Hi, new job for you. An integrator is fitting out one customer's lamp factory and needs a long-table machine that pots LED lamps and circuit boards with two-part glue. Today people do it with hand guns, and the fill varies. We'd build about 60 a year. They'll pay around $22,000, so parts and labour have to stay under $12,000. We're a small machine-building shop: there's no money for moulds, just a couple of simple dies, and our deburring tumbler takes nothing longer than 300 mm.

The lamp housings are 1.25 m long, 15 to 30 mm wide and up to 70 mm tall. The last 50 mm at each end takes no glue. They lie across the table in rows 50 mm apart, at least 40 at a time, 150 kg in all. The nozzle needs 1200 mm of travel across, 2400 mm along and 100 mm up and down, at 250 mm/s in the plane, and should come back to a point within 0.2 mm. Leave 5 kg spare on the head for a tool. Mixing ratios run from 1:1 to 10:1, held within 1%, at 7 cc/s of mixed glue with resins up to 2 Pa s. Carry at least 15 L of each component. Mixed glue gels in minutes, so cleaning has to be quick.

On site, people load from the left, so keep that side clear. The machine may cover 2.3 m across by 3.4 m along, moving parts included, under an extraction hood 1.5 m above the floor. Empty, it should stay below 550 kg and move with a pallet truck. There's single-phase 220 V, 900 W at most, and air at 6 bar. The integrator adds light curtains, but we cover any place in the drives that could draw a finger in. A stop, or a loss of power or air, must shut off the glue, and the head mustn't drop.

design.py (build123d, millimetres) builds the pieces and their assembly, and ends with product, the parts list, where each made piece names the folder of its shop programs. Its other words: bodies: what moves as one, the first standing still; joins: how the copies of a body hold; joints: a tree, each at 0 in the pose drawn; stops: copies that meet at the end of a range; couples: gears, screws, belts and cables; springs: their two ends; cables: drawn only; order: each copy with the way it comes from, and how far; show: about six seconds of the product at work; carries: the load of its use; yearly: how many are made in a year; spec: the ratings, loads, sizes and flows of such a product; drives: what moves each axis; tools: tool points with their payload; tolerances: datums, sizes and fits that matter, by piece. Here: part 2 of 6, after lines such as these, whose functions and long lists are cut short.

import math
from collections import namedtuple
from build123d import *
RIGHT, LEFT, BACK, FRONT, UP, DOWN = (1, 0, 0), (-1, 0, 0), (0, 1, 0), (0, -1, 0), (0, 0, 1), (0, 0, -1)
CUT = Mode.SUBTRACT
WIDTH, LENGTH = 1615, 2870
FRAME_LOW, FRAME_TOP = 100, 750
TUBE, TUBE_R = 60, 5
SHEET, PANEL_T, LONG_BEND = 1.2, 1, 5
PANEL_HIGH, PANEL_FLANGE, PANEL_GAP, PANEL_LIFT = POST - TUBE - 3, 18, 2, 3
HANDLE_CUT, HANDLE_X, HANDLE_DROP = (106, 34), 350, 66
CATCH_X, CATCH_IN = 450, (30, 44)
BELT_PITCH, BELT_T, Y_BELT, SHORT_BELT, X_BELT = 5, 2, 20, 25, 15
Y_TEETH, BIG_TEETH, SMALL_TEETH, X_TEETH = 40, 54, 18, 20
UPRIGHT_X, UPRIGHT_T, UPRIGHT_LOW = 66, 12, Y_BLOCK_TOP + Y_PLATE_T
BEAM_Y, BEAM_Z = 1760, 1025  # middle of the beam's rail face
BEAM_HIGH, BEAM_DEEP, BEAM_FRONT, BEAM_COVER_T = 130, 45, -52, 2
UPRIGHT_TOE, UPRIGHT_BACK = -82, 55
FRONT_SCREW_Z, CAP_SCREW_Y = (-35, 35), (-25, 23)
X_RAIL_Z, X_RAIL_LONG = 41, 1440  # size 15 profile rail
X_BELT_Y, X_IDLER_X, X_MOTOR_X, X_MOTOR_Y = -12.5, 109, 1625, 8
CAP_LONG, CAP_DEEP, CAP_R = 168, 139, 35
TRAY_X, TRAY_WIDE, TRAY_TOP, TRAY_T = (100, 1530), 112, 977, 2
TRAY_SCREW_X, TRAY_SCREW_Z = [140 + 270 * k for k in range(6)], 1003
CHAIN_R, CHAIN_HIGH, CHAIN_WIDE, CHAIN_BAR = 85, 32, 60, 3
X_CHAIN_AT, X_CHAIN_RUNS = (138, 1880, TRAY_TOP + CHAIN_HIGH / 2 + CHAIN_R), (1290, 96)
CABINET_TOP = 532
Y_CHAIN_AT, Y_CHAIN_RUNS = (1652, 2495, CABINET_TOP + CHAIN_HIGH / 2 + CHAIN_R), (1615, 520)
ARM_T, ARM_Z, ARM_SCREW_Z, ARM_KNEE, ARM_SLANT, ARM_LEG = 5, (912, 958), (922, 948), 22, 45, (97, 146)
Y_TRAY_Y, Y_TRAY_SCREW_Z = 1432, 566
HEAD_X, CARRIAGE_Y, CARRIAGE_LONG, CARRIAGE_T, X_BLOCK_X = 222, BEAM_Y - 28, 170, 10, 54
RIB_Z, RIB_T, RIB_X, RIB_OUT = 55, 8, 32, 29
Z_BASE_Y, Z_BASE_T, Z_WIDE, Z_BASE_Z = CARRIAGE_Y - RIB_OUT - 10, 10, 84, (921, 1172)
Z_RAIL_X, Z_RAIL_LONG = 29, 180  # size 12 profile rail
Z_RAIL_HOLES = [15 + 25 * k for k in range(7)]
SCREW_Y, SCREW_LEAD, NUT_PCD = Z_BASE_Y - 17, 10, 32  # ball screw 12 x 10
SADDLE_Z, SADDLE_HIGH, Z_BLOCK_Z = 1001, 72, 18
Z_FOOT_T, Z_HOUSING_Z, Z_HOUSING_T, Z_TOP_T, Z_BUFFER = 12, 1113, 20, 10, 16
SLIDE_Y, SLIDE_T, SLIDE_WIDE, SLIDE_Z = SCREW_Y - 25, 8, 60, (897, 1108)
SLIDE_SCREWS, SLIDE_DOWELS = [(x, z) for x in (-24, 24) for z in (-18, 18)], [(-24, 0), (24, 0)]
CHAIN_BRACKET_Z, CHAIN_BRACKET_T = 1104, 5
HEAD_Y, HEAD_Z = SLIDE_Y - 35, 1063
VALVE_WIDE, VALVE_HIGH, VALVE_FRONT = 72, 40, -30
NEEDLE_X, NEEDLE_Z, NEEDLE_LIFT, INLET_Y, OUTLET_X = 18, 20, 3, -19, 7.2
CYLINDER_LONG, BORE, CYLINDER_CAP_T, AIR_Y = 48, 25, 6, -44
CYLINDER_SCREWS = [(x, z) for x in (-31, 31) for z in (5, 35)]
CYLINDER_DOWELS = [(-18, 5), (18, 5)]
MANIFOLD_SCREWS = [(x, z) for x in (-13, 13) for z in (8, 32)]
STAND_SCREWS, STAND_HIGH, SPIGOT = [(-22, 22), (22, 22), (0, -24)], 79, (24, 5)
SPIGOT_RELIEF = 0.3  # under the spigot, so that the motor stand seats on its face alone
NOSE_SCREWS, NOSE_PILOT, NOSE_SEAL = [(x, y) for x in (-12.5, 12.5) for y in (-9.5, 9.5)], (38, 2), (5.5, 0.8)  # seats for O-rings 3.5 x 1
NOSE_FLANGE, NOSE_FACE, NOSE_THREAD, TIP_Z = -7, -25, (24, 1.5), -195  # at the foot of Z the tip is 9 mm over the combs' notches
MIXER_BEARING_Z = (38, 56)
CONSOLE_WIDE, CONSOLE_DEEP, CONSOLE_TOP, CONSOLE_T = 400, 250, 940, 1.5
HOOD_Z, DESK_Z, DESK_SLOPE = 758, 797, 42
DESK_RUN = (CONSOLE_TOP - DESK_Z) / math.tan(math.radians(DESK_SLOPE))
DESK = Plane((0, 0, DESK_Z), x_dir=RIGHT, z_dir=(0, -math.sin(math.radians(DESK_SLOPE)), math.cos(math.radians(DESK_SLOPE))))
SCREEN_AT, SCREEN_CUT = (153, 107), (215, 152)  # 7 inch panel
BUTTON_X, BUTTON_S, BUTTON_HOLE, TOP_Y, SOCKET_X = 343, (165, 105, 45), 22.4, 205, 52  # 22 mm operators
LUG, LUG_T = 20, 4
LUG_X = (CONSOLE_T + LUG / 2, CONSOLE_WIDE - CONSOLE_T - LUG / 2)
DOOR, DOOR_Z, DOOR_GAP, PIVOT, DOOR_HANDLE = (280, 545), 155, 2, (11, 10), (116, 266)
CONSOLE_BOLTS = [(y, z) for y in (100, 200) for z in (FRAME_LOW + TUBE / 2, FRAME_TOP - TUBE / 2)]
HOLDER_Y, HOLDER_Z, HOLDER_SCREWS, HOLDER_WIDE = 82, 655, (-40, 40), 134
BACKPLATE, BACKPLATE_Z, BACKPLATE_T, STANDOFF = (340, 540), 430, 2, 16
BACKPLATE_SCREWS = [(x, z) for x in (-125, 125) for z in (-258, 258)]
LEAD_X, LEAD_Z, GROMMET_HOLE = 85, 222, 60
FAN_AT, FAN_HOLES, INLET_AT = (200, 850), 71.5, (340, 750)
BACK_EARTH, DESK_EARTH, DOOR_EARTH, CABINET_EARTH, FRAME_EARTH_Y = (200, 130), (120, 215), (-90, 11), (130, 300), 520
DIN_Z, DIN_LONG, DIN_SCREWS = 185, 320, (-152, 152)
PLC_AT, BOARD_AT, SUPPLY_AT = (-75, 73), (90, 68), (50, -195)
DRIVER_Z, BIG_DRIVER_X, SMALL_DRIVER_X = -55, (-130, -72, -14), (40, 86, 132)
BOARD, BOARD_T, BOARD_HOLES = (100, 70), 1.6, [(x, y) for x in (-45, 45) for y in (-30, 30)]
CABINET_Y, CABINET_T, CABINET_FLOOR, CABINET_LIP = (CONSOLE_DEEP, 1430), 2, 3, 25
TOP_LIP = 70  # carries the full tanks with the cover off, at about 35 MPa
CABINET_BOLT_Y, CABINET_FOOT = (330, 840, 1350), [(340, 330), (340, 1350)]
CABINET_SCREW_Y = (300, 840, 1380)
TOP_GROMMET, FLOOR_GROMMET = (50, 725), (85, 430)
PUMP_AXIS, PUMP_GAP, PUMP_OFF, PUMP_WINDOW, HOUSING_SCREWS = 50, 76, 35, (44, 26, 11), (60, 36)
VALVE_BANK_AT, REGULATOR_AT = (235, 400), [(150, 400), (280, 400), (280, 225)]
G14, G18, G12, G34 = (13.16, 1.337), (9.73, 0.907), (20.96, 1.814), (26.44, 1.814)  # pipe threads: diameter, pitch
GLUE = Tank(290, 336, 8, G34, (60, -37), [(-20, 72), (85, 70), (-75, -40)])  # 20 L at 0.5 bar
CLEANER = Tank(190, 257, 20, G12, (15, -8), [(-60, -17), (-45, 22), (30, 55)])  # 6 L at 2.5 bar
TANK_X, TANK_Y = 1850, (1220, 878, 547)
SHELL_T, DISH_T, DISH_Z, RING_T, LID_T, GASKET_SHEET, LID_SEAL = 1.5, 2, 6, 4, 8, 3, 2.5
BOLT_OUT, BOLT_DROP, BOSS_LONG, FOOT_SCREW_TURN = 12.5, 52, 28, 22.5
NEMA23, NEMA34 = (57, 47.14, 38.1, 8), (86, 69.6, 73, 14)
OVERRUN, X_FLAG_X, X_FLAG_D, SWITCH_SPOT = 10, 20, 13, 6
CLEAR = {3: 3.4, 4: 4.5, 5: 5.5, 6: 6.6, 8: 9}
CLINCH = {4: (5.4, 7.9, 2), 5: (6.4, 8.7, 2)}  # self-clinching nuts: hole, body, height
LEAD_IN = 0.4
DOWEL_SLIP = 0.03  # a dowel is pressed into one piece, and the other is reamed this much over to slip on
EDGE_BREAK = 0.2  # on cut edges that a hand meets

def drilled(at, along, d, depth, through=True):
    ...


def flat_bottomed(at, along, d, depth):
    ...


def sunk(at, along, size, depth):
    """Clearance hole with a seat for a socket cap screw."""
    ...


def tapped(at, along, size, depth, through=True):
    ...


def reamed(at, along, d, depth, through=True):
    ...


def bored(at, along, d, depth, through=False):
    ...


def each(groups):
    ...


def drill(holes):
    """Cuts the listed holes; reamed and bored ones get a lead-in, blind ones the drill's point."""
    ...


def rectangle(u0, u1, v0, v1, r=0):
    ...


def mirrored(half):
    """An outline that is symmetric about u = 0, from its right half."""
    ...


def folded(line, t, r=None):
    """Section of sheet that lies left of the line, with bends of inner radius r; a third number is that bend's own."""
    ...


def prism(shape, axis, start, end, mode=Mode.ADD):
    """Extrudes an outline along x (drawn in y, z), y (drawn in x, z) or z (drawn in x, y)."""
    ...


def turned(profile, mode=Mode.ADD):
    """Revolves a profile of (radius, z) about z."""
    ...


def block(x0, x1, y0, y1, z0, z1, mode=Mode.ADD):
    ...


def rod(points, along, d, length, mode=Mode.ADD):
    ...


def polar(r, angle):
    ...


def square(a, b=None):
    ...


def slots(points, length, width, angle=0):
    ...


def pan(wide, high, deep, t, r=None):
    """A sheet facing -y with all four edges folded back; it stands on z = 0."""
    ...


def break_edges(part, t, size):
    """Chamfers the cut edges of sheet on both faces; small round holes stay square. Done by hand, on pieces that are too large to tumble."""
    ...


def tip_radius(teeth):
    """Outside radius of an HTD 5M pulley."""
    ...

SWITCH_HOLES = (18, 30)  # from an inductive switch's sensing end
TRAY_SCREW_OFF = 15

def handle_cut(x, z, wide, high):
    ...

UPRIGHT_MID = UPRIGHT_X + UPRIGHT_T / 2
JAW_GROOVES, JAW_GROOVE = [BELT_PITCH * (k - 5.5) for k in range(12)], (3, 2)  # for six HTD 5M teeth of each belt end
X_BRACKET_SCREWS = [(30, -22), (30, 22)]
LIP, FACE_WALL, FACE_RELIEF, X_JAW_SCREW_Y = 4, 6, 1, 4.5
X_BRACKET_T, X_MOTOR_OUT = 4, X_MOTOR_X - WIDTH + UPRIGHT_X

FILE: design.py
def make_x_motor_bracket():
    """On the right upright's outer face; the slots tension the belt. NEMA 23"""
    face = X_MOTOR_Y - X_BRACKET_T
    with BuildPart() as part:
        prism(folded([(0, 44), (0, face), (X_MOTOR_OUT + 38, face)], X_BRACKET_T), "z", -36, 36)
        prism(slots([(X_MOTOR_OUT, 0)], NEMA23[2] + 5.4, NEMA23[2] + 0.4), "y", face, X_MOTOR_Y, CUT)
        prism(slots([(X_MOTOR_OUT + x, z) for x, z in square(NEMA23[1])], CLEAR[4] + 5, CLEAR[4]), "y", face, X_MOTOR_Y, CUT)
        rod([(0, y, z) for y, z in X_BRACKET_SCREWS], RIGHT, CLEAR[5], X_BRACKET_T, CUT)
    return part.part


# Motor cap: x = 0 is the right upright's outer face
CAP_END = CAP_LONG - UPRIGHT_T


def make_cap_band():
    top = BEAM_HIGH / 2 + SHEET
    with BuildPart() as part:
        prism(folded([(CAP_END, -BEAM_HIGH / 2), (CAP_END, top, CAP_R - SHEET), (-UPRIGHT_T, top)], SHEET), "y", BEAM_FRONT, BEAM_FRONT + CAP_DEEP)
        rod([(-UPRIGHT_T / 2, y, top) for y in CAP_SCREW_Y], DOWN, CLEAR[4], SHEET, CUT)
    return part.part


def make_cap_cheek():
    with BuildPart() as part:
        prism([(0.5, -BEAM_HIGH / 2), (CAP_END - SHEET, -BEAM_HIGH / 2), (CAP_END - SHEET, BEAM_HIGH / 2, CAP_R - SHEET), (0.5, BEAM_HIGH / 2)], "y", 0, SHEET)
    return part.part


X_MOTOR_LEAD, X_SWITCH_LEAD = 55, -2.5  # y of the leads that come up into the cap


def make_cap_floor():
    """Keeps fingers from the X pulley; the two slits let the cap slide off past the leads"""
    with BuildPart() as part:
        block(0.5, CAP_END - SHEET, BEAM_FRONT + SHEET, BEAM_FRONT + CAP_DEEP - SHEET, 0, SHEET)
        for x, y in ((X_MOTOR_OUT, X_MOTOR_Y + X_MOTOR_LEAD), (32, X_SWITCH_LEAD)):
            prism(slots([(0, y)], 2 * x + 10, 10), "z", 0, SHEET, CUT)
    return part.part


CHAIN_SCREW_IN, CHAIN_SCREW_U = 12, (-15, 15)  # in a chain's end links


def make_x_tray(edge=EDGE_BREAK):
    """Carries the X chain behind the beam"""
    back = BEAM_Y + BEAM_DEEP
    with BuildPart() as part:
        prism(folded([(0, 38), (0, -TRAY_T), (TRAY_WIDE, -TRAY_T), (TRAY_WIDE, 16)], TRAY_T), "x", *TRAY_X)
        rod([(x, 0, TRAY_SCREW_Z - TRAY_TOP) for x in TRAY_SCREW_X], BACK, CLEAR[5], TRAY_T, CUT)
        rod([(X_CHAIN_AT[0] + X_CHAIN_RUNS[0] - CHAIN_SCREW_IN, X_CHAIN_AT[1] + u - back, 0) for u in CHAIN_SCREW_U], DOWN, CLEAR[4], TRAY_T, CUT)
        break_edges(part, TRAY_T, edge)
    return part.part


def make_chain_arm():
    """From the back edge of the right upright down to the Y chain's moving end. It passes high enough for the track cover to lift off
    its end blocks and draw out beneath it, and its leg stays 37 mm from the tanks"""
    x, end = Y_CHAIN_AT[0] - WIDTH + UPRIGHT_MID, Y_CHAIN_AT[1] - Y_CHAIN_RUNS[1] - BEAM_Y - UPRIGHT_BACK
    seat, (low, top), (inner, outer), root = Y_CHAIN_AT[2] + CHAIN_R - CHAIN_HIGH / 2, ARM_Z, ARM_LEG, 3 * ARM_T
    slant = Pos(ARM_KNEE, 0) * Rot(0, 0, ARM_SLANT)
    past_knee, heel_in, heel_out = (tuple((slant * Pos(*p)).position)[:2] for p in ((root, 0), (inner, root), (outer, root)))
    with BuildPart() as hanging:
        prism([(root, low), (inner, low, 5), (inner, seat + root), (outer, seat + root), (outer, top, 30), (root, top)], "y", 0, ARM_T)
        prism(folded([(0, seat + root), (0, seat - ARM_T), (root, seat - ARM_T)], ARM_T), "x", inner, outer)
    with BuildPart() as part:
        prism(folded([(-9, 0), (ARM_KNEE, 0), past_knee], ARM_T), "z", low, top)
        add(slant * hanging.part)
        prism([heel_in, heel_out, (x + 25, end, 6), (x + 25, end + CHAIN_END, 6), (heel_in[0], end + CHAIN_END, 6)], "z", seat - ARM_T, seat)
        rod([(0, 0, z) for z in ARM_SCREW_Z], BACK, CLEAR[5], ARM_T, CUT)
        rod([(x + u, end + CHAIN_SCREW_IN, seat) for u in CHAIN_SCREW_U], DOWN, 5, ARM_T, CUT)
    return part.part


Y_TRAY_SCREW_Y = (LENGTH / 2 + TRAY_SCREW_OFF, LENGTH - TUBE / 2 + TRAY_SCREW_OFF)


def make_y_tray(edge=EDGE_BREAK):
    """Continues the cabinet's top under the Y chain"""
    with BuildPart() as part:
        prism(folded([(0, 46), (0, -TRAY_T), (75, -TRAY_T), (75, 18)], TRAY_T), "y", 0, LENGTH - Y_TRAY_Y)
        rod([(0, y - Y_TRAY_Y, Y_TRAY_SCREW_Z - CABINET_TOP) for y in Y_TRAY_SCREW_Y], RIGHT, 5, TRAY_T, CUT)
        break_edges(part, TRAY_T, edge)
    return part.part


# ---------------------------------------------------------------- X carriage and Z unit
X_BLOCK_SCREWS = [(s * X_BLOCK_X + x, t * X_RAIL_Z + z) for s in (-1, 1) for t in (-1, 1) for x, z in square(26)]
RIB_SCREWS, RIB_DOWELS = [(x, s * RIB_Z) for x in (-15, 15) for s in (-1, 1)], [(0, -RIB_Z), (0, RIB_Z)]
X_CLAMP_Z, X_CLAMP_SCREWS, X_JAW_SCREWS = tip_radius(X_TEETH) + BELT_T, [(-15, 25), (15, 25)], [(-7, X_JAW_SCREW_Y), (7, X_JAW_SCREW_Y)]
CARRIAGE_HOLES = (each(sunk((x, -CARRIAGE_T, z), BACK, 4, CARRIAGE_T) for x, z in X_BLOCK_SCREWS + X_CLAMP_SCREWS)
                  + each(tapped((x, -RIB_OUT, z), BACK, 4, 10, False) for x, z in RIB_SCREWS)
                  + each(reamed((x, -RIB_OUT, z), BACK, 4, 8, False) for x, z in RIB_DOWELS)
                  + tapped((X_FLAG_X, 0, 0), FRONT, 8, CARRIAGE_T))


def make_x_carriage(holes=CARRIAGE_HOLES):
    """Runs behind the beam cover; two ribs reach out through the slits."""
    edge = RIB_Z + RIB_T / 2
    with BuildPart() as part:
        prism(rectangle(-CARRIAGE_LONG / 2, CARRIAGE_LONG / 2, -edge, edge, 2), "y", -CARRIAGE_T, 0)
        for s in (-1, 1):
            block(-RIB_X, RIB_X, -RIB_OUT, -CARRIAGE_T, s * RIB_Z - RIB_T / 2, s * RIB_Z + RIB_T / 2)
        drill(holes)
    return part.part


X_CLAMP, X_JAW_LONG, X_CLAMP_SOLE, X_JAW_T, X_GROOVE_END = (42, 25, 14), 64, 6, 5, 9
X_CLAMP_HOLES = each(tapped((x, 0, z - X_CLAMP_Z), BACK, 4, 10, False) for x, z in X_CLAMP_SCREWS) + each(tapped((x, y, 0), UP, 4, X_CLAMP[2]) for x, y in X_JAW_SCREWS)
X_JAW_HOLES = each(drilled((x, y, 0), DOWN, CLEAR[4], X_JAW_T) for x, y in X_JAW_SCREWS)


def make_x_clamp(holes=X_CLAMP_HOLES):
    """Bears on the back of the X belt"""
    with BuildPart() as part:
        block(-X_CLAMP[0] / 2, X_CLAMP[0] / 2, 0, X_CLAMP[1], 0, X_CLAMP[2])
        block(-X_JAW_LONG / 2, X_JAW_LONG / 2, 0, X_CLAMP[1], 0, X_CLAMP_SOLE)
        drill(holes)
    return part.part


def make_x_jaw(holes=X_JAW_HOLES):
    """Rocks on its heel, and two screws draw its grooves into the belt's teeth"""
    with BuildPart() as part:
        prism([(0.2, -X_JAW_T), (X_CLAMP[1], -X_JAW_T), (X_CLAMP[1], 0), (2, 0), (2, BELT_T), (0.2, BELT_T)], "x", -X_JAW_LONG / 2, X_JAW_LONG / 2)
        prism(slots([(x, X_GROOVE_END + 10) for x in JAW_GROOVES], 20 + JAW_GROOVE[0], JAW_GROOVE[0], 90), "z", -JAW_GROOVE[1], 0, CUT)
        drill(holes)
    return part.part


# Z base: y = 0 is its front, z = 0 its lower end
Z_BASE_HIGH = Z_BASE_Z[1] - Z_BASE_Z[0]
Z_END_SCREW_X, Z_FOOT_SCREW_X, Z_HOUSING_SCREW_X, CHAIN_BRACKET_X = (-36, 36), (-18, 18), (-22, 22), (-10, 10)
Z_HOUSING_MID = Z_HOUSING_Z + Z_HOUSING_T / 2
Z_COVER_SCREW_X, Z_COVER_Z = (-24, 24), (Z_HOUSING_Z + Z_HOUSING_T + 1, Z_BASE_Z[1] - 1)
Z_BASE_HOLES = (each(tapped((s * Z_RAIL_X, 0, z), BACK, 3, Z_BASE_T) for s in (-1, 1) for z in Z_RAIL_HOLES)
                + each(sunk((x, 0, BEAM_Z + z - Z_BASE_Z[0]), BACK, 4, Z_BASE_T) for x, z in RIB_SCREWS)
                + each(reamed((x, 0, BEAM_Z + z - Z_BASE_Z[0]), BACK, 4 + DOWEL_SLIP, Z_BASE_T) for x, z in RIB_DOWELS)
                + each(drilled((x, 0, Z_HOUSING_MID - Z_BASE_Z[0]), BACK, CLEAR[5], Z_BASE_T) for x in Z_HOUSING_SCREW_X)
                + each(tapped((x, 0, CHAIN_BRACKET_Z - Z_BASE_Z[0]), BACK, 5, Z_BASE_T) for x in CHAIN_BRACKET_X)
                + each(tapped((x, 0, sum(Z_COVER_Z) / 2 - Z_BASE_Z[0]), BACK, 3, Z_BASE_T) for x in Z_COVER_SCREW_X)
                + each(tapped((x, Z_BASE_T / 2, 0), UP, 4, 10, False) for x in Z_FOOT_SCREW_X)
                + each(tapped((x, Z_BASE_T / 2, Z_BASE_HIGH), DOWN, 4, 12, False) for x in Z_END_SCREW_X))


def make_z_base(holes=Z_BASE_HOLES):
    with BuildPart() as part:
        block(-Z_WIDE / 2, Z_WIDE / 2, 0, Z_BASE_T, 0, Z_BASE_HIGH)
        drill(holes)
    return part.part


# The three plates across the Z base count x and y from the ball screw's axis.
TO_BASE = Z_BASE_Y - SCREW_Y
SEAT_608, SEAT_626 = 21.98, 18.98  # N7
Z_SPACER = (8.1, 11.5, 6)
Z_BUFFER_AT, Z_SWITCH_TOP = (31, -7), Z_HOUSING_Z - 13  # an overrun ends on the housing before it reaches the switch
Z_FOOT_HOLES = (bored((0, 0, 0), DOWN, SEAT_608, 7) + drilled((0, 0, 0), DOWN, 16, Z_FOOT_T)
                + each(sunk((x, TO_BASE + Z_BASE_T / 2, -Z_FOOT_T), UP, 4, Z_FOOT_T) for x in Z_FOOT_SCREW_X))
Z_HOUSING_HOLES = (bored((0, 0, 0), UP, SEAT_608, 7) + bored((0, 0, Z_HOUSING_T), DOWN, SEAT_608, 7) + drilled((0, 0, 0), UP, 18, Z_HOUSING_T)
                   + tapped((*Z_BUFFER_AT, 0), UP, 4, 8, False)
                   + each(tapped((x, TO_BASE, Z_HOUSING_T / 2), FRONT, 5, 12, False) for x in Z_HOUSING_SCREW_X)
                   + each(tapped((-Z_WIDE / 2, 0, Z_SWITCH_TOP + s - Z_HOUSING_Z), RIGHT, 3, 6, False) for s in SWITCH_HOLES))
Z_TOP_HOLES = (bored((0, 0, Z_TOP_T), DOWN, NEMA23[2] + 0.1, Z_TOP_T, True) + each(tapped((*p, Z_TOP_T), DOWN, 4, Z_TOP_T) for p in square(NEMA23[1]))
               + each(sunk((x, TO_BASE + Z_BASE_T / 2, Z_TOP_T), DOWN, 4, Z_TOP_T) for x in Z_END_SCREW_X))


def make_z_foot(holes=Z_FOOT_HOLES):
    """Steadies the screw's end in a 608 bearing, and is the saddle's lower stop."""
    with BuildPart() as part:
        prism(rectangle(-Z_WIDE / 2, Z_WIDE / 2, -15, TO_BASE + Z_BASE_T, 2), "z", -Z_FOOT_T, 0)
        drill(holes)
    return part.part


def make_z_housing(holes=Z_HOUSING_HOLES):
    """Two 608 bearings, one on each side of its land, carry the head."""
    with BuildPart() as part:
        block(-Z_WIDE / 2, Z_WIDE / 2, -15, TO_BASE, 0, Z_HOUSING_T)
        drill(holes)
    return part.part


def make_z_spacer():
    """Matched to the housing's land within 0.03, so that the lock nut clamps the inner rings and doesn't load the balls"""
    return ring(*Z_SPACER)


def make_z_motor_plate(holes=Z_TOP_HOLES):
    """NEMA 23."""
    with BuildPart() as part:
        prism(rectangle(-Z_WIDE / 2, Z_WIDE / 2, -29, 29, 2), "z", 0, Z_TOP_T)
        drill(holes)
    return part.part


def make_z_cover():
    """Stands round the screw's coupling, behind the slide plate's way"""
    high = Z_COVER_Z[1] - Z_COVER_Z[0]
    with BuildPart() as part:
        prism(folded([(30, TO_BASE), (15, TO_BASE), (15, -13.5), (-15, -13.5), (-15, TO_BASE), (-30, TO_BASE)], SHEET), "z", 0, high)
        rod([(x, TO_BASE, high / 2) for x in Z_COVER_SCREW_X], FRONT, CLEAR[3], SHEET, CUT)
    return part.part


Z_BLOCK_SCREWS = [(s * Z_RAIL_X + x, t * Z_BLOCK_Z + z) for s in (-1, 1) for t in (-1, 1) for x, z in square(20, 15)]
NUT_SCREWS = [polar(NUT_PCD / 2, 45 + 90 * k) for k in range(4)]
SADDLE_FRONT, SADDLE_BACK, SADDLE_NECK, SADDLE_SEAT = SLIDE_Y + SLIDE_T - SCREW_Y, TO_BASE - 13, 15, (6, 4)
SADDLE_WIDE, Z_FLAG_SCREW_Y, Z_FLAG_T = 88, (-11, -2), 2
SADDLE_HOLES = (bored((0, 0, SADDLE_HIGH / 2), DOWN, 24.1, 34) + drilled((0, 0, -SADDLE_HIGH / 2), UP, 16, SADDLE_HIGH - 34)
                + each(tapped((*p, SADDLE_HIGH / 2), DOWN, 4, 8, False) for p in NUT_SCREWS)
                + each(drilled((x, SADDLE_FRONT, z), BACK, CLEAR[3], SADDLE_BACK - SADDLE_FRONT) + flat_bottomed((x, SADDLE_FRONT, z), BACK, *SADDLE_SEAT) for x, z in Z_BLOCK_SCREWS)
                + each(tapped((x, SADDLE_FRONT, z), BACK, 4, 10, False) for x, z in SLIDE_SCREWS)
                + each(reamed((x, SADDLE_FRONT, z), BACK, 4, 8, False) for x, z in SLIDE_DOWELS)
                + each(tapped((-SADDLE_WIDE / 2, y, Z_BLOCK_Z), RIGHT, 3, 8, False) for y in Z_FLAG_SCREW_Y))


def make_z_saddle(holes=SADDLE_HOLES):
    """Sits on four blocks, with the ball nut between them."""
    with BuildPart() as part:
        prism(mirrored([(SADDLE_WIDE / 2, SADDLE_FRONT), (SADDLE_WIDE / 2, SADDLE_BACK), (SADDLE_NECK, SADDLE_BACK), (SADDLE_NECK, SADDLE_NECK)]), "z", -SADDLE_HIGH / 2, SADDLE_HIGH / 2)
        drill(holes)
    return part.part


def make_z_flag():
    """On the saddle's left side, under the home switch; the slots set it to trip 2 mm short of the buffer"""
    top = SADDLE_HIGH / 2 - Z_BLOCK_Z
    with BuildPart() as part:
        prism(folded([(0, -8), (0, top), (-14, top)], Z_FLAG_T), "y", SADDLE_FRONT, 8)
        prism(slots([(y, 0) for y in Z_FLAG_SCREW_Y], CLEAR[3] + 4, CLEAR[3], 90), "x", -Z_FLAG_T, 0, CUT)
    return part.part


SLIDE_HOLES = (each(drilled((x, SLIDE_T, SADDLE_Z + z - HEAD_Z), FRONT, CLEAR[4], SLIDE_T) for x, z in SLIDE_SCREWS)
               + each(reamed((x, SLIDE_T, SADDLE_Z + z - HEAD_Z), FRONT, 4 + DOWEL_SLIP, SLIDE_T) for x, z in SLIDE_DOWELS)
               + each(sunk((x, SLIDE_T, z), FRONT, 4, SLIDE_T) for x, z in MANIFOLD_SCREWS))


def make_slide_plate(holes=SLIDE_HOLES):
    """Carries the head; the two slots at its lower end are left free for fixtures."""
    low, top = (z - HEAD_Z for z in SLIDE_Z)
    with BuildPart() as part:
        prism(rectangle(-SLIDE_WIDE / 2, SLIDE_WIDE / 2, low, top, 4), "y", 0, SLIDE_T)
        prism(slots([(s * 20, low + 38) for s in (-1, 1)], 60, 5.5, 90), "y", 0, SLIDE_T, CUT)
        drill(holes)
    return part.part


def make_chain_bracket():
    """From the Z base's back, over the beam, to the X chain's moving end."""
    y0, seat = Z_BASE_Y + Z_BASE_T, X_CHAIN_AT[2] + CHAIN_R - CHAIN_HIGH / 2 - CHAIN_BRACKET_Z
    with BuildPart() as part:
        prism(folded([(X_CHAIN_AT[1] + CHAIN_WIDE / 2 - y0, seat), (0, seat), (0, -9)], CHAIN_BRACKET_T), "x", -17, 17)
        rod([(x, 0, 0) for x in CHAIN_BRACKET_X], BACK, CLEAR[5], CHAIN_BRACKET_T, CUT)
        rod([(X_CHAIN_AT[0] + X_CHAIN_RUNS[1] - CHAIN_SCREW_IN - HEAD_X, X_CHAIN_AT[1] + u - y0, seat) for u in CHAIN_SCREW_U], DOWN, 5, CHAIN_BRACKET_T, CUT)
    return part.part


# ---------------------------------------------------------------- mixing head
VALVE_BACK, CHAMBER, PASSAGE, SHAFT_WAY = SLIDE_Y - HEAD_Y, (8.5, 21.5), 4, 7
SEAT_Y, SEAT_D, SEAT_LONG = -8, 8, 4
SHAFT_SEAL, SHAFT_BUSH, NEEDLE_SEAL = (6, 9, 3), (6, 9, 6), (5, 10, 5)  # bore, outside, width


def glue_way(s):
    """Inlet, needle chamber, bore for the seat, cross passage with its flush port, and outlet of one component"""
    side, inward, front, outlet = s * VALVE_WIDE / 2, (-s, 0, 0), (s * NEEDLE_X, VALVE_FRONT, NEEDLE_Z), (s * OUTLET_X, 0, NOSE_PILOT[1])
    return (tapped((side, INLET_Y, NEEDLE_Z), inward, G14, 8, False) + drilled((side, INLET_Y, NEEDLE_Z), inward, 5, VALVE_WIDE / 2 - NEEDLE_X, False)
            + bored(front, BACK, *NEEDLE_SEAL[1:]) + drilled(front, BACK, *CHAMBER, False) + bored(front, BACK, SEAT_D, SEAT_Y + SEAT_LONG - VALVE_FRONT) + drilled(front, BACK, PASSAGE, 1 - VALVE_FRONT, False)
            + tapped((side, 0, NEEDLE_Z), inward, G18, 8, False) + drilled((side, 0, NEEDLE_Z), inward, PASSAGE, VALVE_WIDE / 2 - OUTLET_X, False)
            + flat_bottomed(outlet, UP, *NOSE_SEAL) + drilled(outlet, UP, 3, NEEDLE_Z - NOSE_PILOT[1], False))


MANIFOLD_HOLES = (glue_way(-1) + glue_way(1)
                  + bored((0, 0, VALVE_HIGH), DOWN, SPIGOT[0], SPIGOT[1] + SPIGOT_RELIEF) + bored((0, 0, 0), UP, *NOSE_PILOT) + drilled((0, 0, VALVE_HIGH), DOWN, SHAFT_WAY, VALVE_HIGH)
                  + each(sunk((*p, 0), UP, 4, VALVE_HIGH) for p in STAND_SCREWS) + each(tapped((*p, NOSE_PILOT[1]), UP, 3, 8.5, False) for p in NOSE_SCREWS)
                  + each(reamed((x, VALVE_FRONT, z), BACK, 4, 7, False) for x, z in CYLINDER_DOWELS)
                  + each(tapped((x, VALVE_FRONT, z), BACK, 4, 13, False) for x, z in CYLINDER_SCREWS) + each(tapped((x, VALVE_BACK, z), FRONT, 4, 10, False) for x, z in MANIFOLD_SCREWS))


def make_manifold(holes=MANIFOLD_HOLES):
    with BuildPart() as part:
        prism(rectangle(-VALVE_WIDE / 2, VALVE_WIDE / 2, VALVE_FRONT, VALVE_BACK, 1), "z", 0, VALVE_HIGH)
        drill(holes)
    return part.part


SEAT_PROFILE = [(SEAT_D / 2 + 0.03, 0), (SEAT_D / 2 + 0.03, SEAT_LONG - 0.4), (SEAT_D / 2 - 0.37, SEAT_LONG)]


def make_valve_seat():
    """Pressed against its bore's floor, 0.06 tight; the needle beds into it, and a worn one is drawn with an M5 tap"""
    with BuildPart() as part:
        turned([(PASSAGE / 2, 0), *SEAT_PROFILE, (PASSAGE / 2, SEAT_LONG)])
    return part.part


CYLINDER_FRONT, CYLINDER_FLOOR = VALVE_FRONT - CYLINDER_LONG, 9
CYLINDER_HOLES = (each(bored((s * NEEDLE_X, CYLINDER_FRONT, NEEDLE_Z), BACK, BORE, CYLINDER_LONG - CYLINDER_FLOOR) + bored((s * NEEDLE_X, VALVE_FRONT, NEEDLE_Z), FRONT, *NEEDLE_SEAL[1:])
                       + drilled((s * NEEDLE_X, VALVE_FRONT, NEEDLE_Z), FRONT, 5.2, CYLINDER_FLOOR) + tapped((s * NEEDLE_X, AIR_Y, VALVE_HIGH), DOWN, 5, 8) for s in (-1, 1))
                  + each(reamed((x, VALVE_FRONT, z), FRONT, 4 + DOWEL_SLIP, 6, False) for x, z in CYLINDER_DOWELS)
                  + each(drilled((x, CYLINDER_FRONT, z), BACK, CLEAR[4], CYLINDER_LONG) for x, z in CYLINDER_SCREWS))
CYLINDER_CAP_HOLES = (each(drilled((x, -CYLINDER_CAP_T, z), BACK, CLEAR[4], CYLINDER_CAP_T) for x, z in CYLINDER_SCREWS)
                      + each(drilled((s * NEEDLE_X, -CYLINDER_CAP_T, NEEDLE_Z - 10), BACK, 2, CYLINDER_CAP_T) for s in (-1, 1)))


def make_cylinder_block(holes=CYLINDER_HOLES):
    """Air behind a piston draws its needle open; two dowels set the needles in line with their seats."""
    with BuildPart() as part:
        prism(rectangle(-VALVE_WIDE / 2, VALVE_WIDE / 2, 0, VALVE_HIGH, 2), "y", CYLINDER_FRONT, VALVE_FRONT)
        drill(holes)
    return part.part


def make_cylinder_cap(holes=CYLINDER_CAP_HOLES):
    """Seats the springs, stops the pistons and vents the rooms before them."""
    with BuildPart() as part:
        prism(rectangle(-VALVE_WIDE / 2, VALVE_WIDE / 2, 0, VALVE_HIGH, 2), "y", -CYLINDER_CAP_T, 0)
        drill(holes)
    return part.part


# Needle and piston: z = 0 is the shoulder between them, +z toward the seat
PISTON_Y, PISTON_T = -49, 10
NEEDLE_LONG, SPRING_LONG = SEAT_Y - PISTON_Y, PISTON_Y - PISTON_T - CYLINDER_FRONT
NEEDLE_PROFILE = [(1.1, -8), (1.5, -7.6), (1.5, 0), (2.5, 0), (2.5, NEEDLE_LONG - 0.5), (1, NEEDLE_LONG + 1)]
NEEDLE_RELIEF = (1.15, -1.1, 0)
PISTON_END = -PISTON_T - SPRING_LONG + NEEDLE_LIFT
PISTON_PROFILE = [(5.5, PISTON_END), (6, PISTON_END + 0.5), (6, -PISTON_T), (12, -PISTON_T), (12.45, 0.45 - PISTON_T), (12.45, -0.45), (12, 0)]
PISTON_GROOVE = (10.4, -6.7, -3.3)
PISTON_HOLES = tapped((0, 0, 0), DOWN, 3, 9, False)
SPRING = {"wire": 1.8, "outer": 16, "active_coils": 4, "free_length": 27, "fitted_length": SPRING_LONG}


def make_needle():
    with BuildPart() as part:
        turned([(0, NEEDLE_PROFILE[0][1]), *NEEDLE_PROFILE, (0, NEEDLE_PROFILE[-1][1])])
        turned(rectangle(NEEDLE_RELIEF[0], 2, *NEEDLE_RELIEF[1:]), CUT)
    return part.part


def make_piston():
    r, z0, z1 = PISTON_GROOVE
    with BuildPart() as part:
        turned([(0, PISTON_END), *PISTON_PROFILE, (0, 0)])
        turned(rectangle(r, BORE, z0, z1), CUT)
        drill(PISTON_HOLES)
    return part.part


def make_valve_spring():
    return ring(SPRING["outer"] - 2 * SPRING["wire"], SPRING["outer"], SPRING_LONG)


STAND_FLOOR = MIXER_BEARING_Z[1] + 6 - VALVE_HIGH
MIXER_COVER_X, MIXER_COVER_Z = (-18, 18), STAND_FLOOR + 22  # its screws, beside the middle of the window
STAND_HOLES = (bored((0, 0, STAND_HIGH), DOWN, NEMA23[2] + 0.1, STAND_HIGH - STAND_FLOOR) + bored((0, 0, STAND_HIGH), DOWN, SEAT_626, STAND_HIGH - STAND_FLOOR + 6)
               + each(tapped((*p, STAND_HIGH), DOWN, 4, 9, False) for p in square(NEMA23[1]))
               + bored((0, 0, -SPIGOT[1]), UP, SEAT_626, SPIGOT[1] + MIXER_BEARING_Z[0] + 6 - VALVE_HIGH) + drilled((0, 0, -SPIGOT[1]), UP, 15, SPIGOT[1] + STAND_FLOOR)
               + each(tapped((*p, 0), UP, 4, 11, False) for p in STAND_SCREWS)
               + each(tapped((x, -NEMA23[0] / 2, MIXER_COVER_Z), BACK, 3, 7, False) for x in MIXER_COVER_X))
STAND_WINDOW, STAND_WINDOW_FLOOR = (-12, 12, STAND_FLOOR + 3, STAND_HIGH - 16, 5.5), 13


def make_motor_stand(holes=STAND_HOLES):
    """Holds the mixer's two 626 bearings; the window reaches the coupling. NEMA 23."""
    half = NEMA23[0] / 2
    with BuildPart() as part:
        prism(rectangle(-half, half, -half, half, 2), "z", 0, STAND_HIGH)
        rod([(0, 0, 0)], DOWN, SPIGOT[0] - 0.04, SPIGOT[1])
        prism(rectangle(*STAND_WINDOW), "y", -half, -STAND_WINDOW_FLOOR, CUT)
        drill(holes)
    return part.part


def make_mixer_cover():
    """Closes the motor stand's window before the running coupling"""
    with BuildPart() as part:
        prism(rectangle(-22, 22, -23, 23, 3), "y", -SHEET, 0)
        rod([(x, 0, 0) for x in MIXER_COVER_X], FRONT, CLEAR[3], SHEET, CUT)
    return part.part


MIXER_D = 5.95  # leaves room for retaining compound in the bearings, which sets while the nose's bush centres the shaft
MIXER_PROFILE = [(1.5, -41), (2, -40.5), (2, -30), (2.6, -30), (MIXER_D / 2, -29), (MIXER_D / 2, 90.5), (2.5, 91)]
MIXER_RELIEF = (1.55, -31.5, -30)
SPACER = (6.1, 9.5, 18)


def make_mixer_shaft():
    """The mixing element screws on its M4 end, and running draws it tight."""
    with BuildPart() as part:
        turned([(0, MIXER_PROFILE[0][1]), *MIXER_PROFILE, (0, MIXER_PROFILE[-1][1])])
        turned(rectangle(MIXER_RELIEF[0], 2.5, *MIXER_RELIEF[1:]), CUT)
    return part.part


def make_mixer_spacer():
    return ring(*SPACER)


# Nose and nut: M24 x 1.5, and a 20 mm spigot for the bell of a mixing tube
BELL_Z, NOSE_R_OUT, NUT_TOP, NUT_LONG, WEEP_Z = -19, NOSE_PILOT[0] / 2 - 0.02, -11, 21, -3.5
NOSE_PROFILE = [(9.5, NOSE_FACE), (10, NOSE_FACE + 0.5), (10, BELL_Z), (11, BELL_Z), (12, BELL_Z + 1), (12, NOSE_FLANGE), (NOSE_R_OUT, NOSE_FLANGE),
                (NOSE_R_OUT, NOSE_PILOT[1] - LEAD_IN), (NOSE_R_OUT - LEAD_IN, NOSE_PILOT[1])]
NOSE_RELIEF = (10.8, NOSE_FLANGE - 3, NOSE_FLANGE)
NOSE_HOLES = (drilled((0, 0, NOSE_FACE), UP, SHAFT_WAY, NOSE_PILOT[1] - NOSE_FACE) + bored((0, 0, NOSE_FACE), UP, SHAFT_SEAL[1], SHAFT_SEAL[2] + SHAFT_BUSH[2])
              + each(drilled((s * OUTLET_X, 0, NOSE_PILOT[1]), DOWN, 3, NOSE_PILOT[1] - NOSE_FACE) for s in (-1, 1))
              + each(drilled((*p, NOSE_PILOT[1]), DOWN, CLEAR[3], NOSE_PILOT[1] - NOSE_FLANGE) for p in NOSE_SCREWS)
              + drilled((0, -NOSE_R_OUT, WEEP_Z), BACK, 2.5, 16.5))
NUT_PROFILE = [(13, NUT_TOP - NUT_LONG), (15, NUT_TOP - NUT_LONG + 2), (15, NUT_TOP - 0.5), (14.5, NUT_TOP)]
NUT_FLATS, NUT_KNURL = (27, 7), (NUT_TOP - 13, NUT_TOP - 1)
NUT_HOLES = drilled((0, 0, NUT_TOP), DOWN, 14, NUT_LONG) + flat_bottomed((0, 0, NUT_TOP), DOWN, 22.5, 18) + tapped((0, 0, NUT_TOP), DOWN, NOSE_THREAD, 13)


def make_nose():
    """Seats metal to metal in the manifold's recess. The shaft seal lies flush in its face, so mixed glue stays in the throw-away tube;
    pressure drives the seal against the bush and the bush against a shoulder, and what passes shows at the weep hole"""
    r, z0, z1 = NOSE_RELIEF
    with BuildPart() as part:
        turned([(0, NOSE_FACE), *NOSE_PROFILE, (0, NOSE_PILOT[1])])
        turned(rectangle(r, 13, z0, z1), CUT)
        drill(NOSE_HOLES)
    return part.part


def make_tube_nut():
    """Knurled for the fingers, with flats for a 27 mm spanner; the knurl's teeth aren't drawn"""
    low, (across, high) = NUT_TOP - NUT_LONG, NUT_FLATS
    with BuildPart() as part:
        turned([(0, low), *NUT_PROFILE, (0, NUT_TOP)])
        for y in (across / 2, -across / 2 - 5):
            block(-15, 15, y, y + 5, low, low + high, CUT)
        drill(NUT_HOLES)
    return part.part


# ---------------------------------------------------------------- console
def console_wall(z0, z1):
    prism(folded([(0, CONSOLE_DEEP), (0, 0), (CONSOLE_WIDE, 0), (CONSOLE_WIDE, CONSOLE_DEEP)], CONSOLE_T), "z", z0, z1)


HOLDER_SCREW_Z, PENDANT_GLAND = HOLDER_Z - 20, (200, 610)


def make_console_body(edge=EDGE_BREAK):
    with BuildPart() as part:
        console_wall(FRAME_LOW, HOOD_Z)
        half = DOOR[0] / 2 + DOOR_GAP
        block(CONSOLE_WIDE / 2 - half, CONSOLE_WIDE / 2 + half, 0, CONSOLE_T, DOOR_Z - DOOR_GAP, DOOR_Z + DOOR[1] + DOOR_GAP, CUT)
        rod([(0, y, z) for y, z in CONSOLE_BOLTS], RIGHT, 6, CONSOLE_T, CUT)
        rod([(CONSOLE_WIDE, HOLDER_Y + y, HOLDER_SCREW_Z) for y in HOLDER_SCREWS], LEFT, CLEAR[4], CONSOLE_T, CUT)
        rod([(CONSOLE_WIDE, *PENDANT_GLAND)], LEFT, 12.3, CONSOLE_T, CUT)
        prism(slots([(CONSOLE_DEEP / 2, 190 + 14 * k) for k in range(8)], 110, 5), "x", CONSOLE_WIDE - CONSOLE_T, CONSOLE_WIDE, CUT)  # air inlet
        break_edges(part, CONSOLE_T, edge)
    return part.part


DESK_UNDER, DESK_RISE = DESK_Z - CONSOLE_T / math.cos(math.radians(DESK_SLOPE)), math.tan(math.radians(DESK_SLOPE))


def make_console_hood(edge=EDGE_BREAK):
    under, rise, top = DESK_UNDER, DESK_RISE, CONSOLE_TOP - CONSOLE_T
    with BuildPart() as part:
        console_wall(HOOD_Z, top)
        prism([(0, HOOD_Z), (CONSOLE_DEEP, HOOD_Z), (CONSOLE_DEEP, top), ((top - under) / rise, top, 3), (4, under + 4 * rise), (4, under), (0, under)], "x", 0, CONSOLE_WIDE, Mode.INTERSECT)
        break_edges(part, CONSOLE_T, edge)
    return part.part


DESK_SCREWS = [DESK.location * Pos(x, s) for x in LUG_X for s in (25, 185)] + [Pos(x, CONSOLE_DEEP - 22, CONSOLE_TOP) for x in LUG_X]

FRONT_DESK_SCREW = DESK.location * Pos(CONSOLE_WIDE / 2, 15)
OPERATORS = [DESK.location * Pos(BUTTON_X, s) for s in BUTTON_S] + [Pos(x, TOP_Y, CONSOLE_TOP) for x in (BUTTON_X, SOCKET_X)]


def make_desk(edge=EDGE_BREAK):
    with BuildPart() as part:
        prism(folded([(CONSOLE_DEEP, CONSOLE_TOP), (DESK_RUN, CONSOLE_TOP), (0, DESK_Z)], CONSOLE_T), "x", 0, CONSOLE_WIDE)
        with Locations(DESK.location * Pos(*SCREEN_AT)):
            Box(*SCREEN_CUT, 4 * CONSOLE_T, mode=CUT)
        with Locations(*OPERATORS):
            Cylinder(BUTTON_HOLE / 2, 4 * CONSOLE_T, mode=CUT)
        with Locations(*DESK_SCREWS, FRONT_DESK_SCREW):
            Cylinder(CLEAR[4] / 2, 4 * CONSOLE_T, mode=CUT)
        rod([(*DESK_EARTH, CONSOLE_TOP)], DOWN, 4, CONSOLE_T, CUT)
        break_edges(part, CONSOLE_T, edge)
    return part.part


LUG_HOLES = tapped((0, 0, 0), DOWN, 4, LUG_T)


def make_desk_lug(holes=LUG_HOLES):
    with BuildPart() as part:
        block(-LUG / 2, LUG / 2, -LUG / 2, LUG / 2, -LUG_T, 0)
        drill(holes)
    return part.part


FRONT_LUG_HOLES = tapped(tuple((FRONT_DESK_SCREW * Pos(0, 0, -CONSOLE_T)).position), tuple(-DESK.z_dir), 4, LUG_T)


def make_front_lug(holes=FRONT_LUG_HOLES):
    """Holds the middle of the desk's front edge down to the hood"""
    knee = Vector(CONSOLE_T, DESK_UNDER + CONSOLE_T * DESK_RISE)
    line = [tuple(p)[:2] for p in (knee + Vector(polar(22, DESK_SLOPE)), knee, knee - Vector(0, 22))]
    with BuildPart() as part:
        prism(folded(line, LUG_T), "x", (CONSOLE_WIDE - LUG) / 2, (CONSOLE_WIDE + LUG) / 2)
        drill(holes)
    return part.part


def make_console_back(edge=EDGE_BREAK):
    with BuildPart() as part:
        block(CONSOLE_T, CONSOLE_WIDE - CONSOLE_T, -CONSOLE_T, 0, FRAME_LOW, CONSOLE_TOP - CONSOLE_T)
        rod([(CONSOLE_WIDE / 2 + x, 0, BACKPLATE_Z + z) for x, z in BACKPLATE_SCREWS], FRONT, 7.1, CONSOLE_T, CUT)
        rod([(BACK_EARTH[0], 0, BACK_EARTH[1])], FRONT, 4, CONSOLE_T, CUT)
        rod([(LEAD_X, 0, LEAD_Z)], FRONT, GROMMET_HOLE, CONSOLE_T, CUT)
        rod([(FAN_AT[0] + x, 0, FAN_AT[1] + z) for x, z in square(FAN_HOLES)] + [(INLET_AT[0] + s * 20, 0, INLET_AT[1]) for s in (-1, 1)], FRONT, CLEAR[4], CONSOLE_T, CUT)
        prism(slots([(FAN_AT[0], FAN_AT[1] + 9 * k) for k in range(-3, 4)], 60, 5.5), "y", -CONSOLE_T, 0, CUT)
        block(INLET_AT[0] - 14, INLET_AT[0] + 14, -CONSOLE_T, 0, INLET_AT[1] - 24, INLET_AT[1] + 24, CUT)  # IEC C14 inlet with switch and fuse
        break_edges(part, CONSOLE_T, edge)
    return part.part


def make_console_floor():
    with BuildPart() as part:
        a, b = CONSOLE_T, CONSOLE_WIDE - CONSOLE_T
        prism([(a, a, 2), (b, a, 2), (b, CONSOLE_DEEP - a), (a, CONSOLE_DEEP - a)], "z", 0, CONSOLE_T)
    return part.part


PIVOT_X, DOOR_CATCH_X = PIVOT[0] - DOOR[0] / 2, DOOR[0] / 2 - 30
DOOR_BAR_HOLES = tapped((PIVOT_X, PIVOT[1], LUG_T), DOWN, 4, LUG_T) + each(tapped((DOOR_CATCH_X, y, LUG_T), DOWN, 4, LUG_T) for y in CATCH_IN)


def make_door_bar(holes=DOOR_BAR_HOLES):
    """From wall to wall above and below the door, for its pivots and its catch"""
    half = CONSOLE_WIDE / 2 - CONSOLE_T
    with BuildPart() as part:
        prism([(-half, CONSOLE_T, 2), (half, CONSOLE_T, 2), (half, 54, 4), (DOOR_CATCH_X - 12, 54, 4), (DOOR_CATCH_X - 30, 20, 4), (-half, 20, 4)], "z", 0, LUG_T)
        drill(holes)
    return part.part


def make_door():
    with BuildPart() as part:
        pan(*DOOR, PANEL_FLANGE, SHEET)
        handle_cut(*DOOR_HANDLE, *HANDLE_CUT[::-1])
        rod([(PIVOT_X, PIVOT[1], 0)], UP, 5.3, DOOR[1], CUT)
        rod([(*DOOR_EARTH, 0)], UP, 4, SHEET, CUT)
    return part.part


def make_pendant_holder():
    """A pocket against the console's wall; a tab at each end keeps the pendant from sliding out."""
    half, out, high = HOLDER_WIDE / 2, 32, 93
    with BuildPart() as part:
        prism(folded([(out, high), (out, 0), (0, 0), (0, -32)], CONSOLE_T), "y", 2 * CONSOLE_T - half, half - 2 * CONSOLE_T)
        prism(folded([(8, half), (out, half), (out, -half), (8, -half)], CONSOLE_T), "z", 55, high)
        rod([(0, y, HOLDER_SCREW_Z - HOLDER_Z) for y in HOLDER_SCREWS], RIGHT, CLEAR[4], CONSOLE_T, CUT)
    return part.part


def at_each(middles, offsets):
    return [(x + u, y + v) for x, y in middles for u, v in offsets]


# Screw places of the units on the backplate
PLC_EARS, SUPPLY_EARS, BIG_EARS, SMALL_EARS = [(-70, 39), (70, -39)], [(-112, 0), (112, 0)], [(0, -70), (0, 70)], [(0, -56), (0, 56)]
UNIT_SCREWS = (at_each([PLC_AT], PLC_EARS) + at_each([SUPPLY_AT], SUPPLY_EARS) + at_each([(x, DRIVER_Z) for x in BIG_DRIVER_X], BIG_EARS)
               + at_each([(x, DRIVER_Z) for x in SMALL_DRIVER_X], SMALL_EARS))
EARTH_AT = (-150, -150)
BACKPLATE_NUTS = [(*p, -BACKPLATE_T) for p in [*UNIT_SCREWS, *[(x, DIN_Z) for x in DIN_SCREWS], EARTH_AT]]


def make_backplate():
    with BuildPart() as part:
        prism(rectangle(-BACKPLATE[0] / 2, BACKPLATE[0] / 2, -BACKPLATE[1] / 2, BACKPLATE[1] / 2, 4), "z", -BACKPLATE_T, 0)
        rod([(*p, 0) for p in BACKPLATE_SCREWS], DOWN, 6, BACKPLATE_T, CUT)
        rod([(*p, 0) for p in at_each([BOARD_AT], BOARD_HOLES)], DOWN, 4.2, BACKPLATE_T, CUT)
        rod([(LEAD_X - CONSOLE_WIDE / 2, LEAD_Z - BACKPLATE_Z, 0)], DOWN, GROMMET_HOLE, BACKPLATE_T, CUT)
        rod(BACKPLATE_NUTS, UP, CLINCH[4][0], BACKPLATE_T, CUT)
    return part.part


def make_output_board():
    """Switches the two glue valves, the solvent, the air blow and the Z brake for the PLC"""
    with BuildPart() as part:
        prism(rectangle(-BOARD[0] / 2, BOARD[0] / 2, -BOARD[1] / 2, BOARD[1] / 2), "z", 0, BOARD_T)
        rod([(*p, 0) for p in BOARD_HOLES], UP, 3.2, BOARD_T, CUT)
    return part.part


# ---------------------------------------------------------------- tank cabinet; x from the frame's right face
CABINET_OUT = CONSOLE_WIDE - SHEET
TANKS = list(zip(TANK_Y, (GLUE, GLUE, CLEANER)))
COVER_SCREW_Z = (FRAME_LOW + 17, CABINET_TOP - TOP_LIP + 12)
FLOOR_TOP = FRAME_LOW + CABINET_FLOOR
Y_CHAIN_SCREW_Y = Y_CHAIN_AT[1] - Y_CHAIN_RUNS[0] + CHAIN_SCREW_IN


def foot_screws(tank):
    return [polar(tank.d / 2 + 11, FOOT_SCREW_TURN + 90 * k) for k in range(4)]


HOUSING_AT = [(TANK_X - WIDTH, y - PUMP_OFF - PUMP_GAP / 2) for y in TANK_Y[:2]]
BANK_EARS, REGULATOR_EARS = [(-62, 0), (62, 0)], [(-28, 0), (28, 0)]
TANK_NUTS = [(TANK_X - WIDTH + u, y + v, CABINET_TOP - CABINET_T) for y, tank in TANKS for u, v in foot_screws(tank)]
LOW_LIP_NUTS, TOP_LIP_NUTS = ([(CABINET_OUT - t, y, z) for y in CABINET_SCREW_Y] for t, z in zip((CABINET_FLOOR, CABINET_T), COVER_SCREW_Z))
BANK_NUTS = [(*p, FRAME_LOW) for p in at_each([VALVE_BANK_AT], BANK_EARS)]


def make_cabinet_top(edge=EDGE_BREAK):
    """Top and inner wall in one."""
    with BuildPart() as part:
        prism(folded([(CABINET_OUT, CABINET_TOP - TOP_LIP), (CABINET_OUT, CABINET_TOP), (0, CABINET_TOP), (0, FRAME_LOW)], CABINET_T), "y", *CABINET_Y)
        rod([(TANK_X - WIDTH, y, CABINET_TOP) for y in TANK_Y], DOWN, 110, CABINET_T, CUT)
        rod(TANK_NUTS, UP, CLINCH[5][0], CABINET_T, CUT)
        rod([(*TOP_GROMMET, CABINET_TOP)], DOWN, GROMMET_HOLE, CABINET_T, CUT)
        rod([(Y_CHAIN_AT[0] - WIDTH + u, Y_CHAIN_SCREW_Y, CABINET_TOP) for u in CHAIN_SCREW_U], DOWN, CLEAR[4], CABINET_T, CUT)
        rod([(0, y, CONSOLE_BOLTS[0][1]) for y in CABINET_BOLT_Y], RIGHT, 6, CABINET_T, CUT)
        rod(TOP_LIP_NUTS, RIGHT, CLINCH[4][0], CABINET_T, CUT)
        break_edges(part, CABINET_T, edge)
    return part.part


def make_cabinet_floor(edge=EDGE_BREAK):
    with BuildPart() as part:
        prism(folded([(CABINET_T, FRAME_LOW), (CABINET_OUT, FRAME_LOW), (CABINET_OUT, FRAME_LOW + CABINET_LIP)], CABINET_FLOOR), "y", *CABINET_Y)
        rod([(*p, FRAME_LOW) for p in CABINET_FOOT], UP, 24, CABINET_FLOOR, CUT)
        rod([(*FLOOR_GROMMET, FRAME_LOW)], UP, GROMMET_HOLE, CABINET_FLOOR, CUT)
        rod([(*CABINET_EARTH, FRAME_LOW)], UP, 4, CABINET_FLOOR, CUT)
        rod([(*p, FRAME_LOW) for p in at_each(HOUSING_AT, square(*HOUSING_SCREWS))], UP, 7, CABINET_FLOOR, CUT)
        rod(BANK_NUTS, UP, CLINCH[4][0], CABINET_FLOOR, CUT)
        rod(LOW_LIP_NUTS, RIGHT, CLINCH[4][0], CABINET_FLOOR, CUT)
        break_edges(part, CABINET_FLOOR, edge)
    return part.part


REGULATOR_NUTS = [(x, 0, z) for x, z in at_each(REGULATOR_AT, REGULATOR_EARS)]


def make_cabinet_end():
    """Stands inside each end of the cabinet; the large hole passes the leads at the front and the air at the rear."""
    out, top = CABINET_OUT - CABINET_FLOOR, CABINET_TOP - CABINET_T
    with BuildPart() as part:
        prism([(CABINET_T, FLOOR_TOP), (out, FLOOR_TOP, 4), (out, top, 4), (CABINET_T, top, 4)], "y", 0, CABINET_T)
        rod([(LEAD_X, 0, LEAD_Z)], BACK, GROMMET_HOLE, CABINET_T, CUT)
        rod(REGULATOR_NUTS, BACK, CLINCH[4][0], CABINET_T, CUT)
    return part.part


def make_cabinet_cover(edge=EDGE_BREAK):
    with BuildPart() as part:
        prism(rectangle(CABINET_Y[0] + 1, CABINET_Y[1], FRAME_LOW + 3, COVER_SCREW_Z[1] + 12, 3), "x", 0, SHEET)
        prism(slots([(y - 150, 170 + 14 * k) for y in TANK_Y[:2] for k in range(6)], 140, 5), "x", 0, SHEET, CUT)
        rod([(0, y, z) for y in CABINET_SCREW_Y for z in COVER_SCREW_Z], RIGHT, 5, SHEET, CUT)
        break_edges(part, SHEET, edge)
    return part.part


PUMP_HOUSING_HOLES = (bored((0, PUMP_GAP / 2, 0), FRONT, NEMA34[2] + 0.04, PUMP_GAP, True)
                      + each(tapped((x, s * PUMP_GAP / 2, z), (0, -s, 0), 6, 12, False) for s in (-1, 1) for x, z in square(NEMA34[1]))
                      + each(tapped((*p, -PUMP_AXIS), UP, 6, 13, False) for p in square(*HOUSING_SCREWS)))


def make_pump_housing(holes=PUMP_HOUSING_HOLES):
    """One bore takes the NEMA 34 pilots of a pump and its motor; the window reaches their coupling."""
    half, (long, high, deep) = NEMA34[0] / 2, PUMP_WINDOW
    with BuildPart() as part:
        prism(rectangle(-half, half, -PUMP_AXIS, half, 2), "y", -PUMP_GAP / 2, PUMP_GAP / 2)
        prism(rectangle(-long / 2, long / 2, -high / 2, high / 2, 5.5), "x", half - deep, half, CUT)
        drill(holes)
    return part.part


# ---------------------------------------------------------------- tanks; z = 0 on the cabinet
def ring(bore, outside, high, z=0):
    with BuildPart() as part:
        turned(rectangle(bore / 2, outside / 2, z, z + high))
    return part.part


def shell(tank):
    return ring(tank.d - 2 * SHELL_T, tank.d, tank.high - RING_T)


def dish_line(tank):
    """Outside of the dished bottom: flat for the outlet, a cone, a knuckle and a collar"""
    r = tank.d / 2 - SHELL_T
    knee = (r - 36) * math.tan(math.radians(tank.dish))
    return [(9, 0), (36, 0, 20), (r, knee, 12), (r, knee + 22)]


def dish(tank):
    with BuildPart() as part:
        turned(folded(dish_line(tank), DISH_T))
    return part.part


def foot_ring(tank, edge=0):
    with BuildPart() as part:
        turned(rectangle(tank.d / 2 - 8, tank.d / 2 + 20, 0, RING_T))
        rod([(*p, 0) for p in foot_screws(tank)], UP, 6, RING_T, CUT)
        break_edges(part, RING_T, edge)
    return part.part


def notched_disc(tank):
    """Flange and lid are notched for the four swing bolts."""
    rod([(0, 0, 0)], UP, tank.d + 36, LID_T)
    for k in range(4):
        prism(slots([polar(tank.d / 2 + BOLT_OUT + 10, 45 + 90 * k)], 29, 9, 45 + 90 * k), "z", 0, LID_T, CUT)


def flange(tank, edge=0):
    with BuildPart() as part:
        notched_disc(tank)
        rod([(0, 0, 0)], UP, tank.d - 2 * SHELL_T - 8, LID_T, CUT)
        break_edges(part, LID_T, edge)
    return part.part


def lid_holes(tank):
    return tapped((*tank.funnel, LID_T), DOWN, tank.valve, LID_T) + each(tapped((*p, LID_T), DOWN, G14, LID_T) for p in tank.ports)


def lid(tank, holes, edge=0):
    with BuildPart() as part:
        notched_disc(tank)
        break_edges(part, LID_T, edge)
        drill(holes)
    return part.part


def lid_gasket(tank):
    """3 mm thick, squeezed to 2.5."""
    return ring(tank.d - 8, tank.d + 8, GASKET_SHEET)


def make_glue_shell():
    return shell(GLUE)


def make_cleaner_shell():
    return shell(CLEANER)


def make_glue_dish():
    return dish(GLUE)


def make_cleaner_dish():
    return dish(CLEANER)


def make_glue_foot_ring(edge=EDGE_BREAK):
    return foot_ring(GLUE, edge)
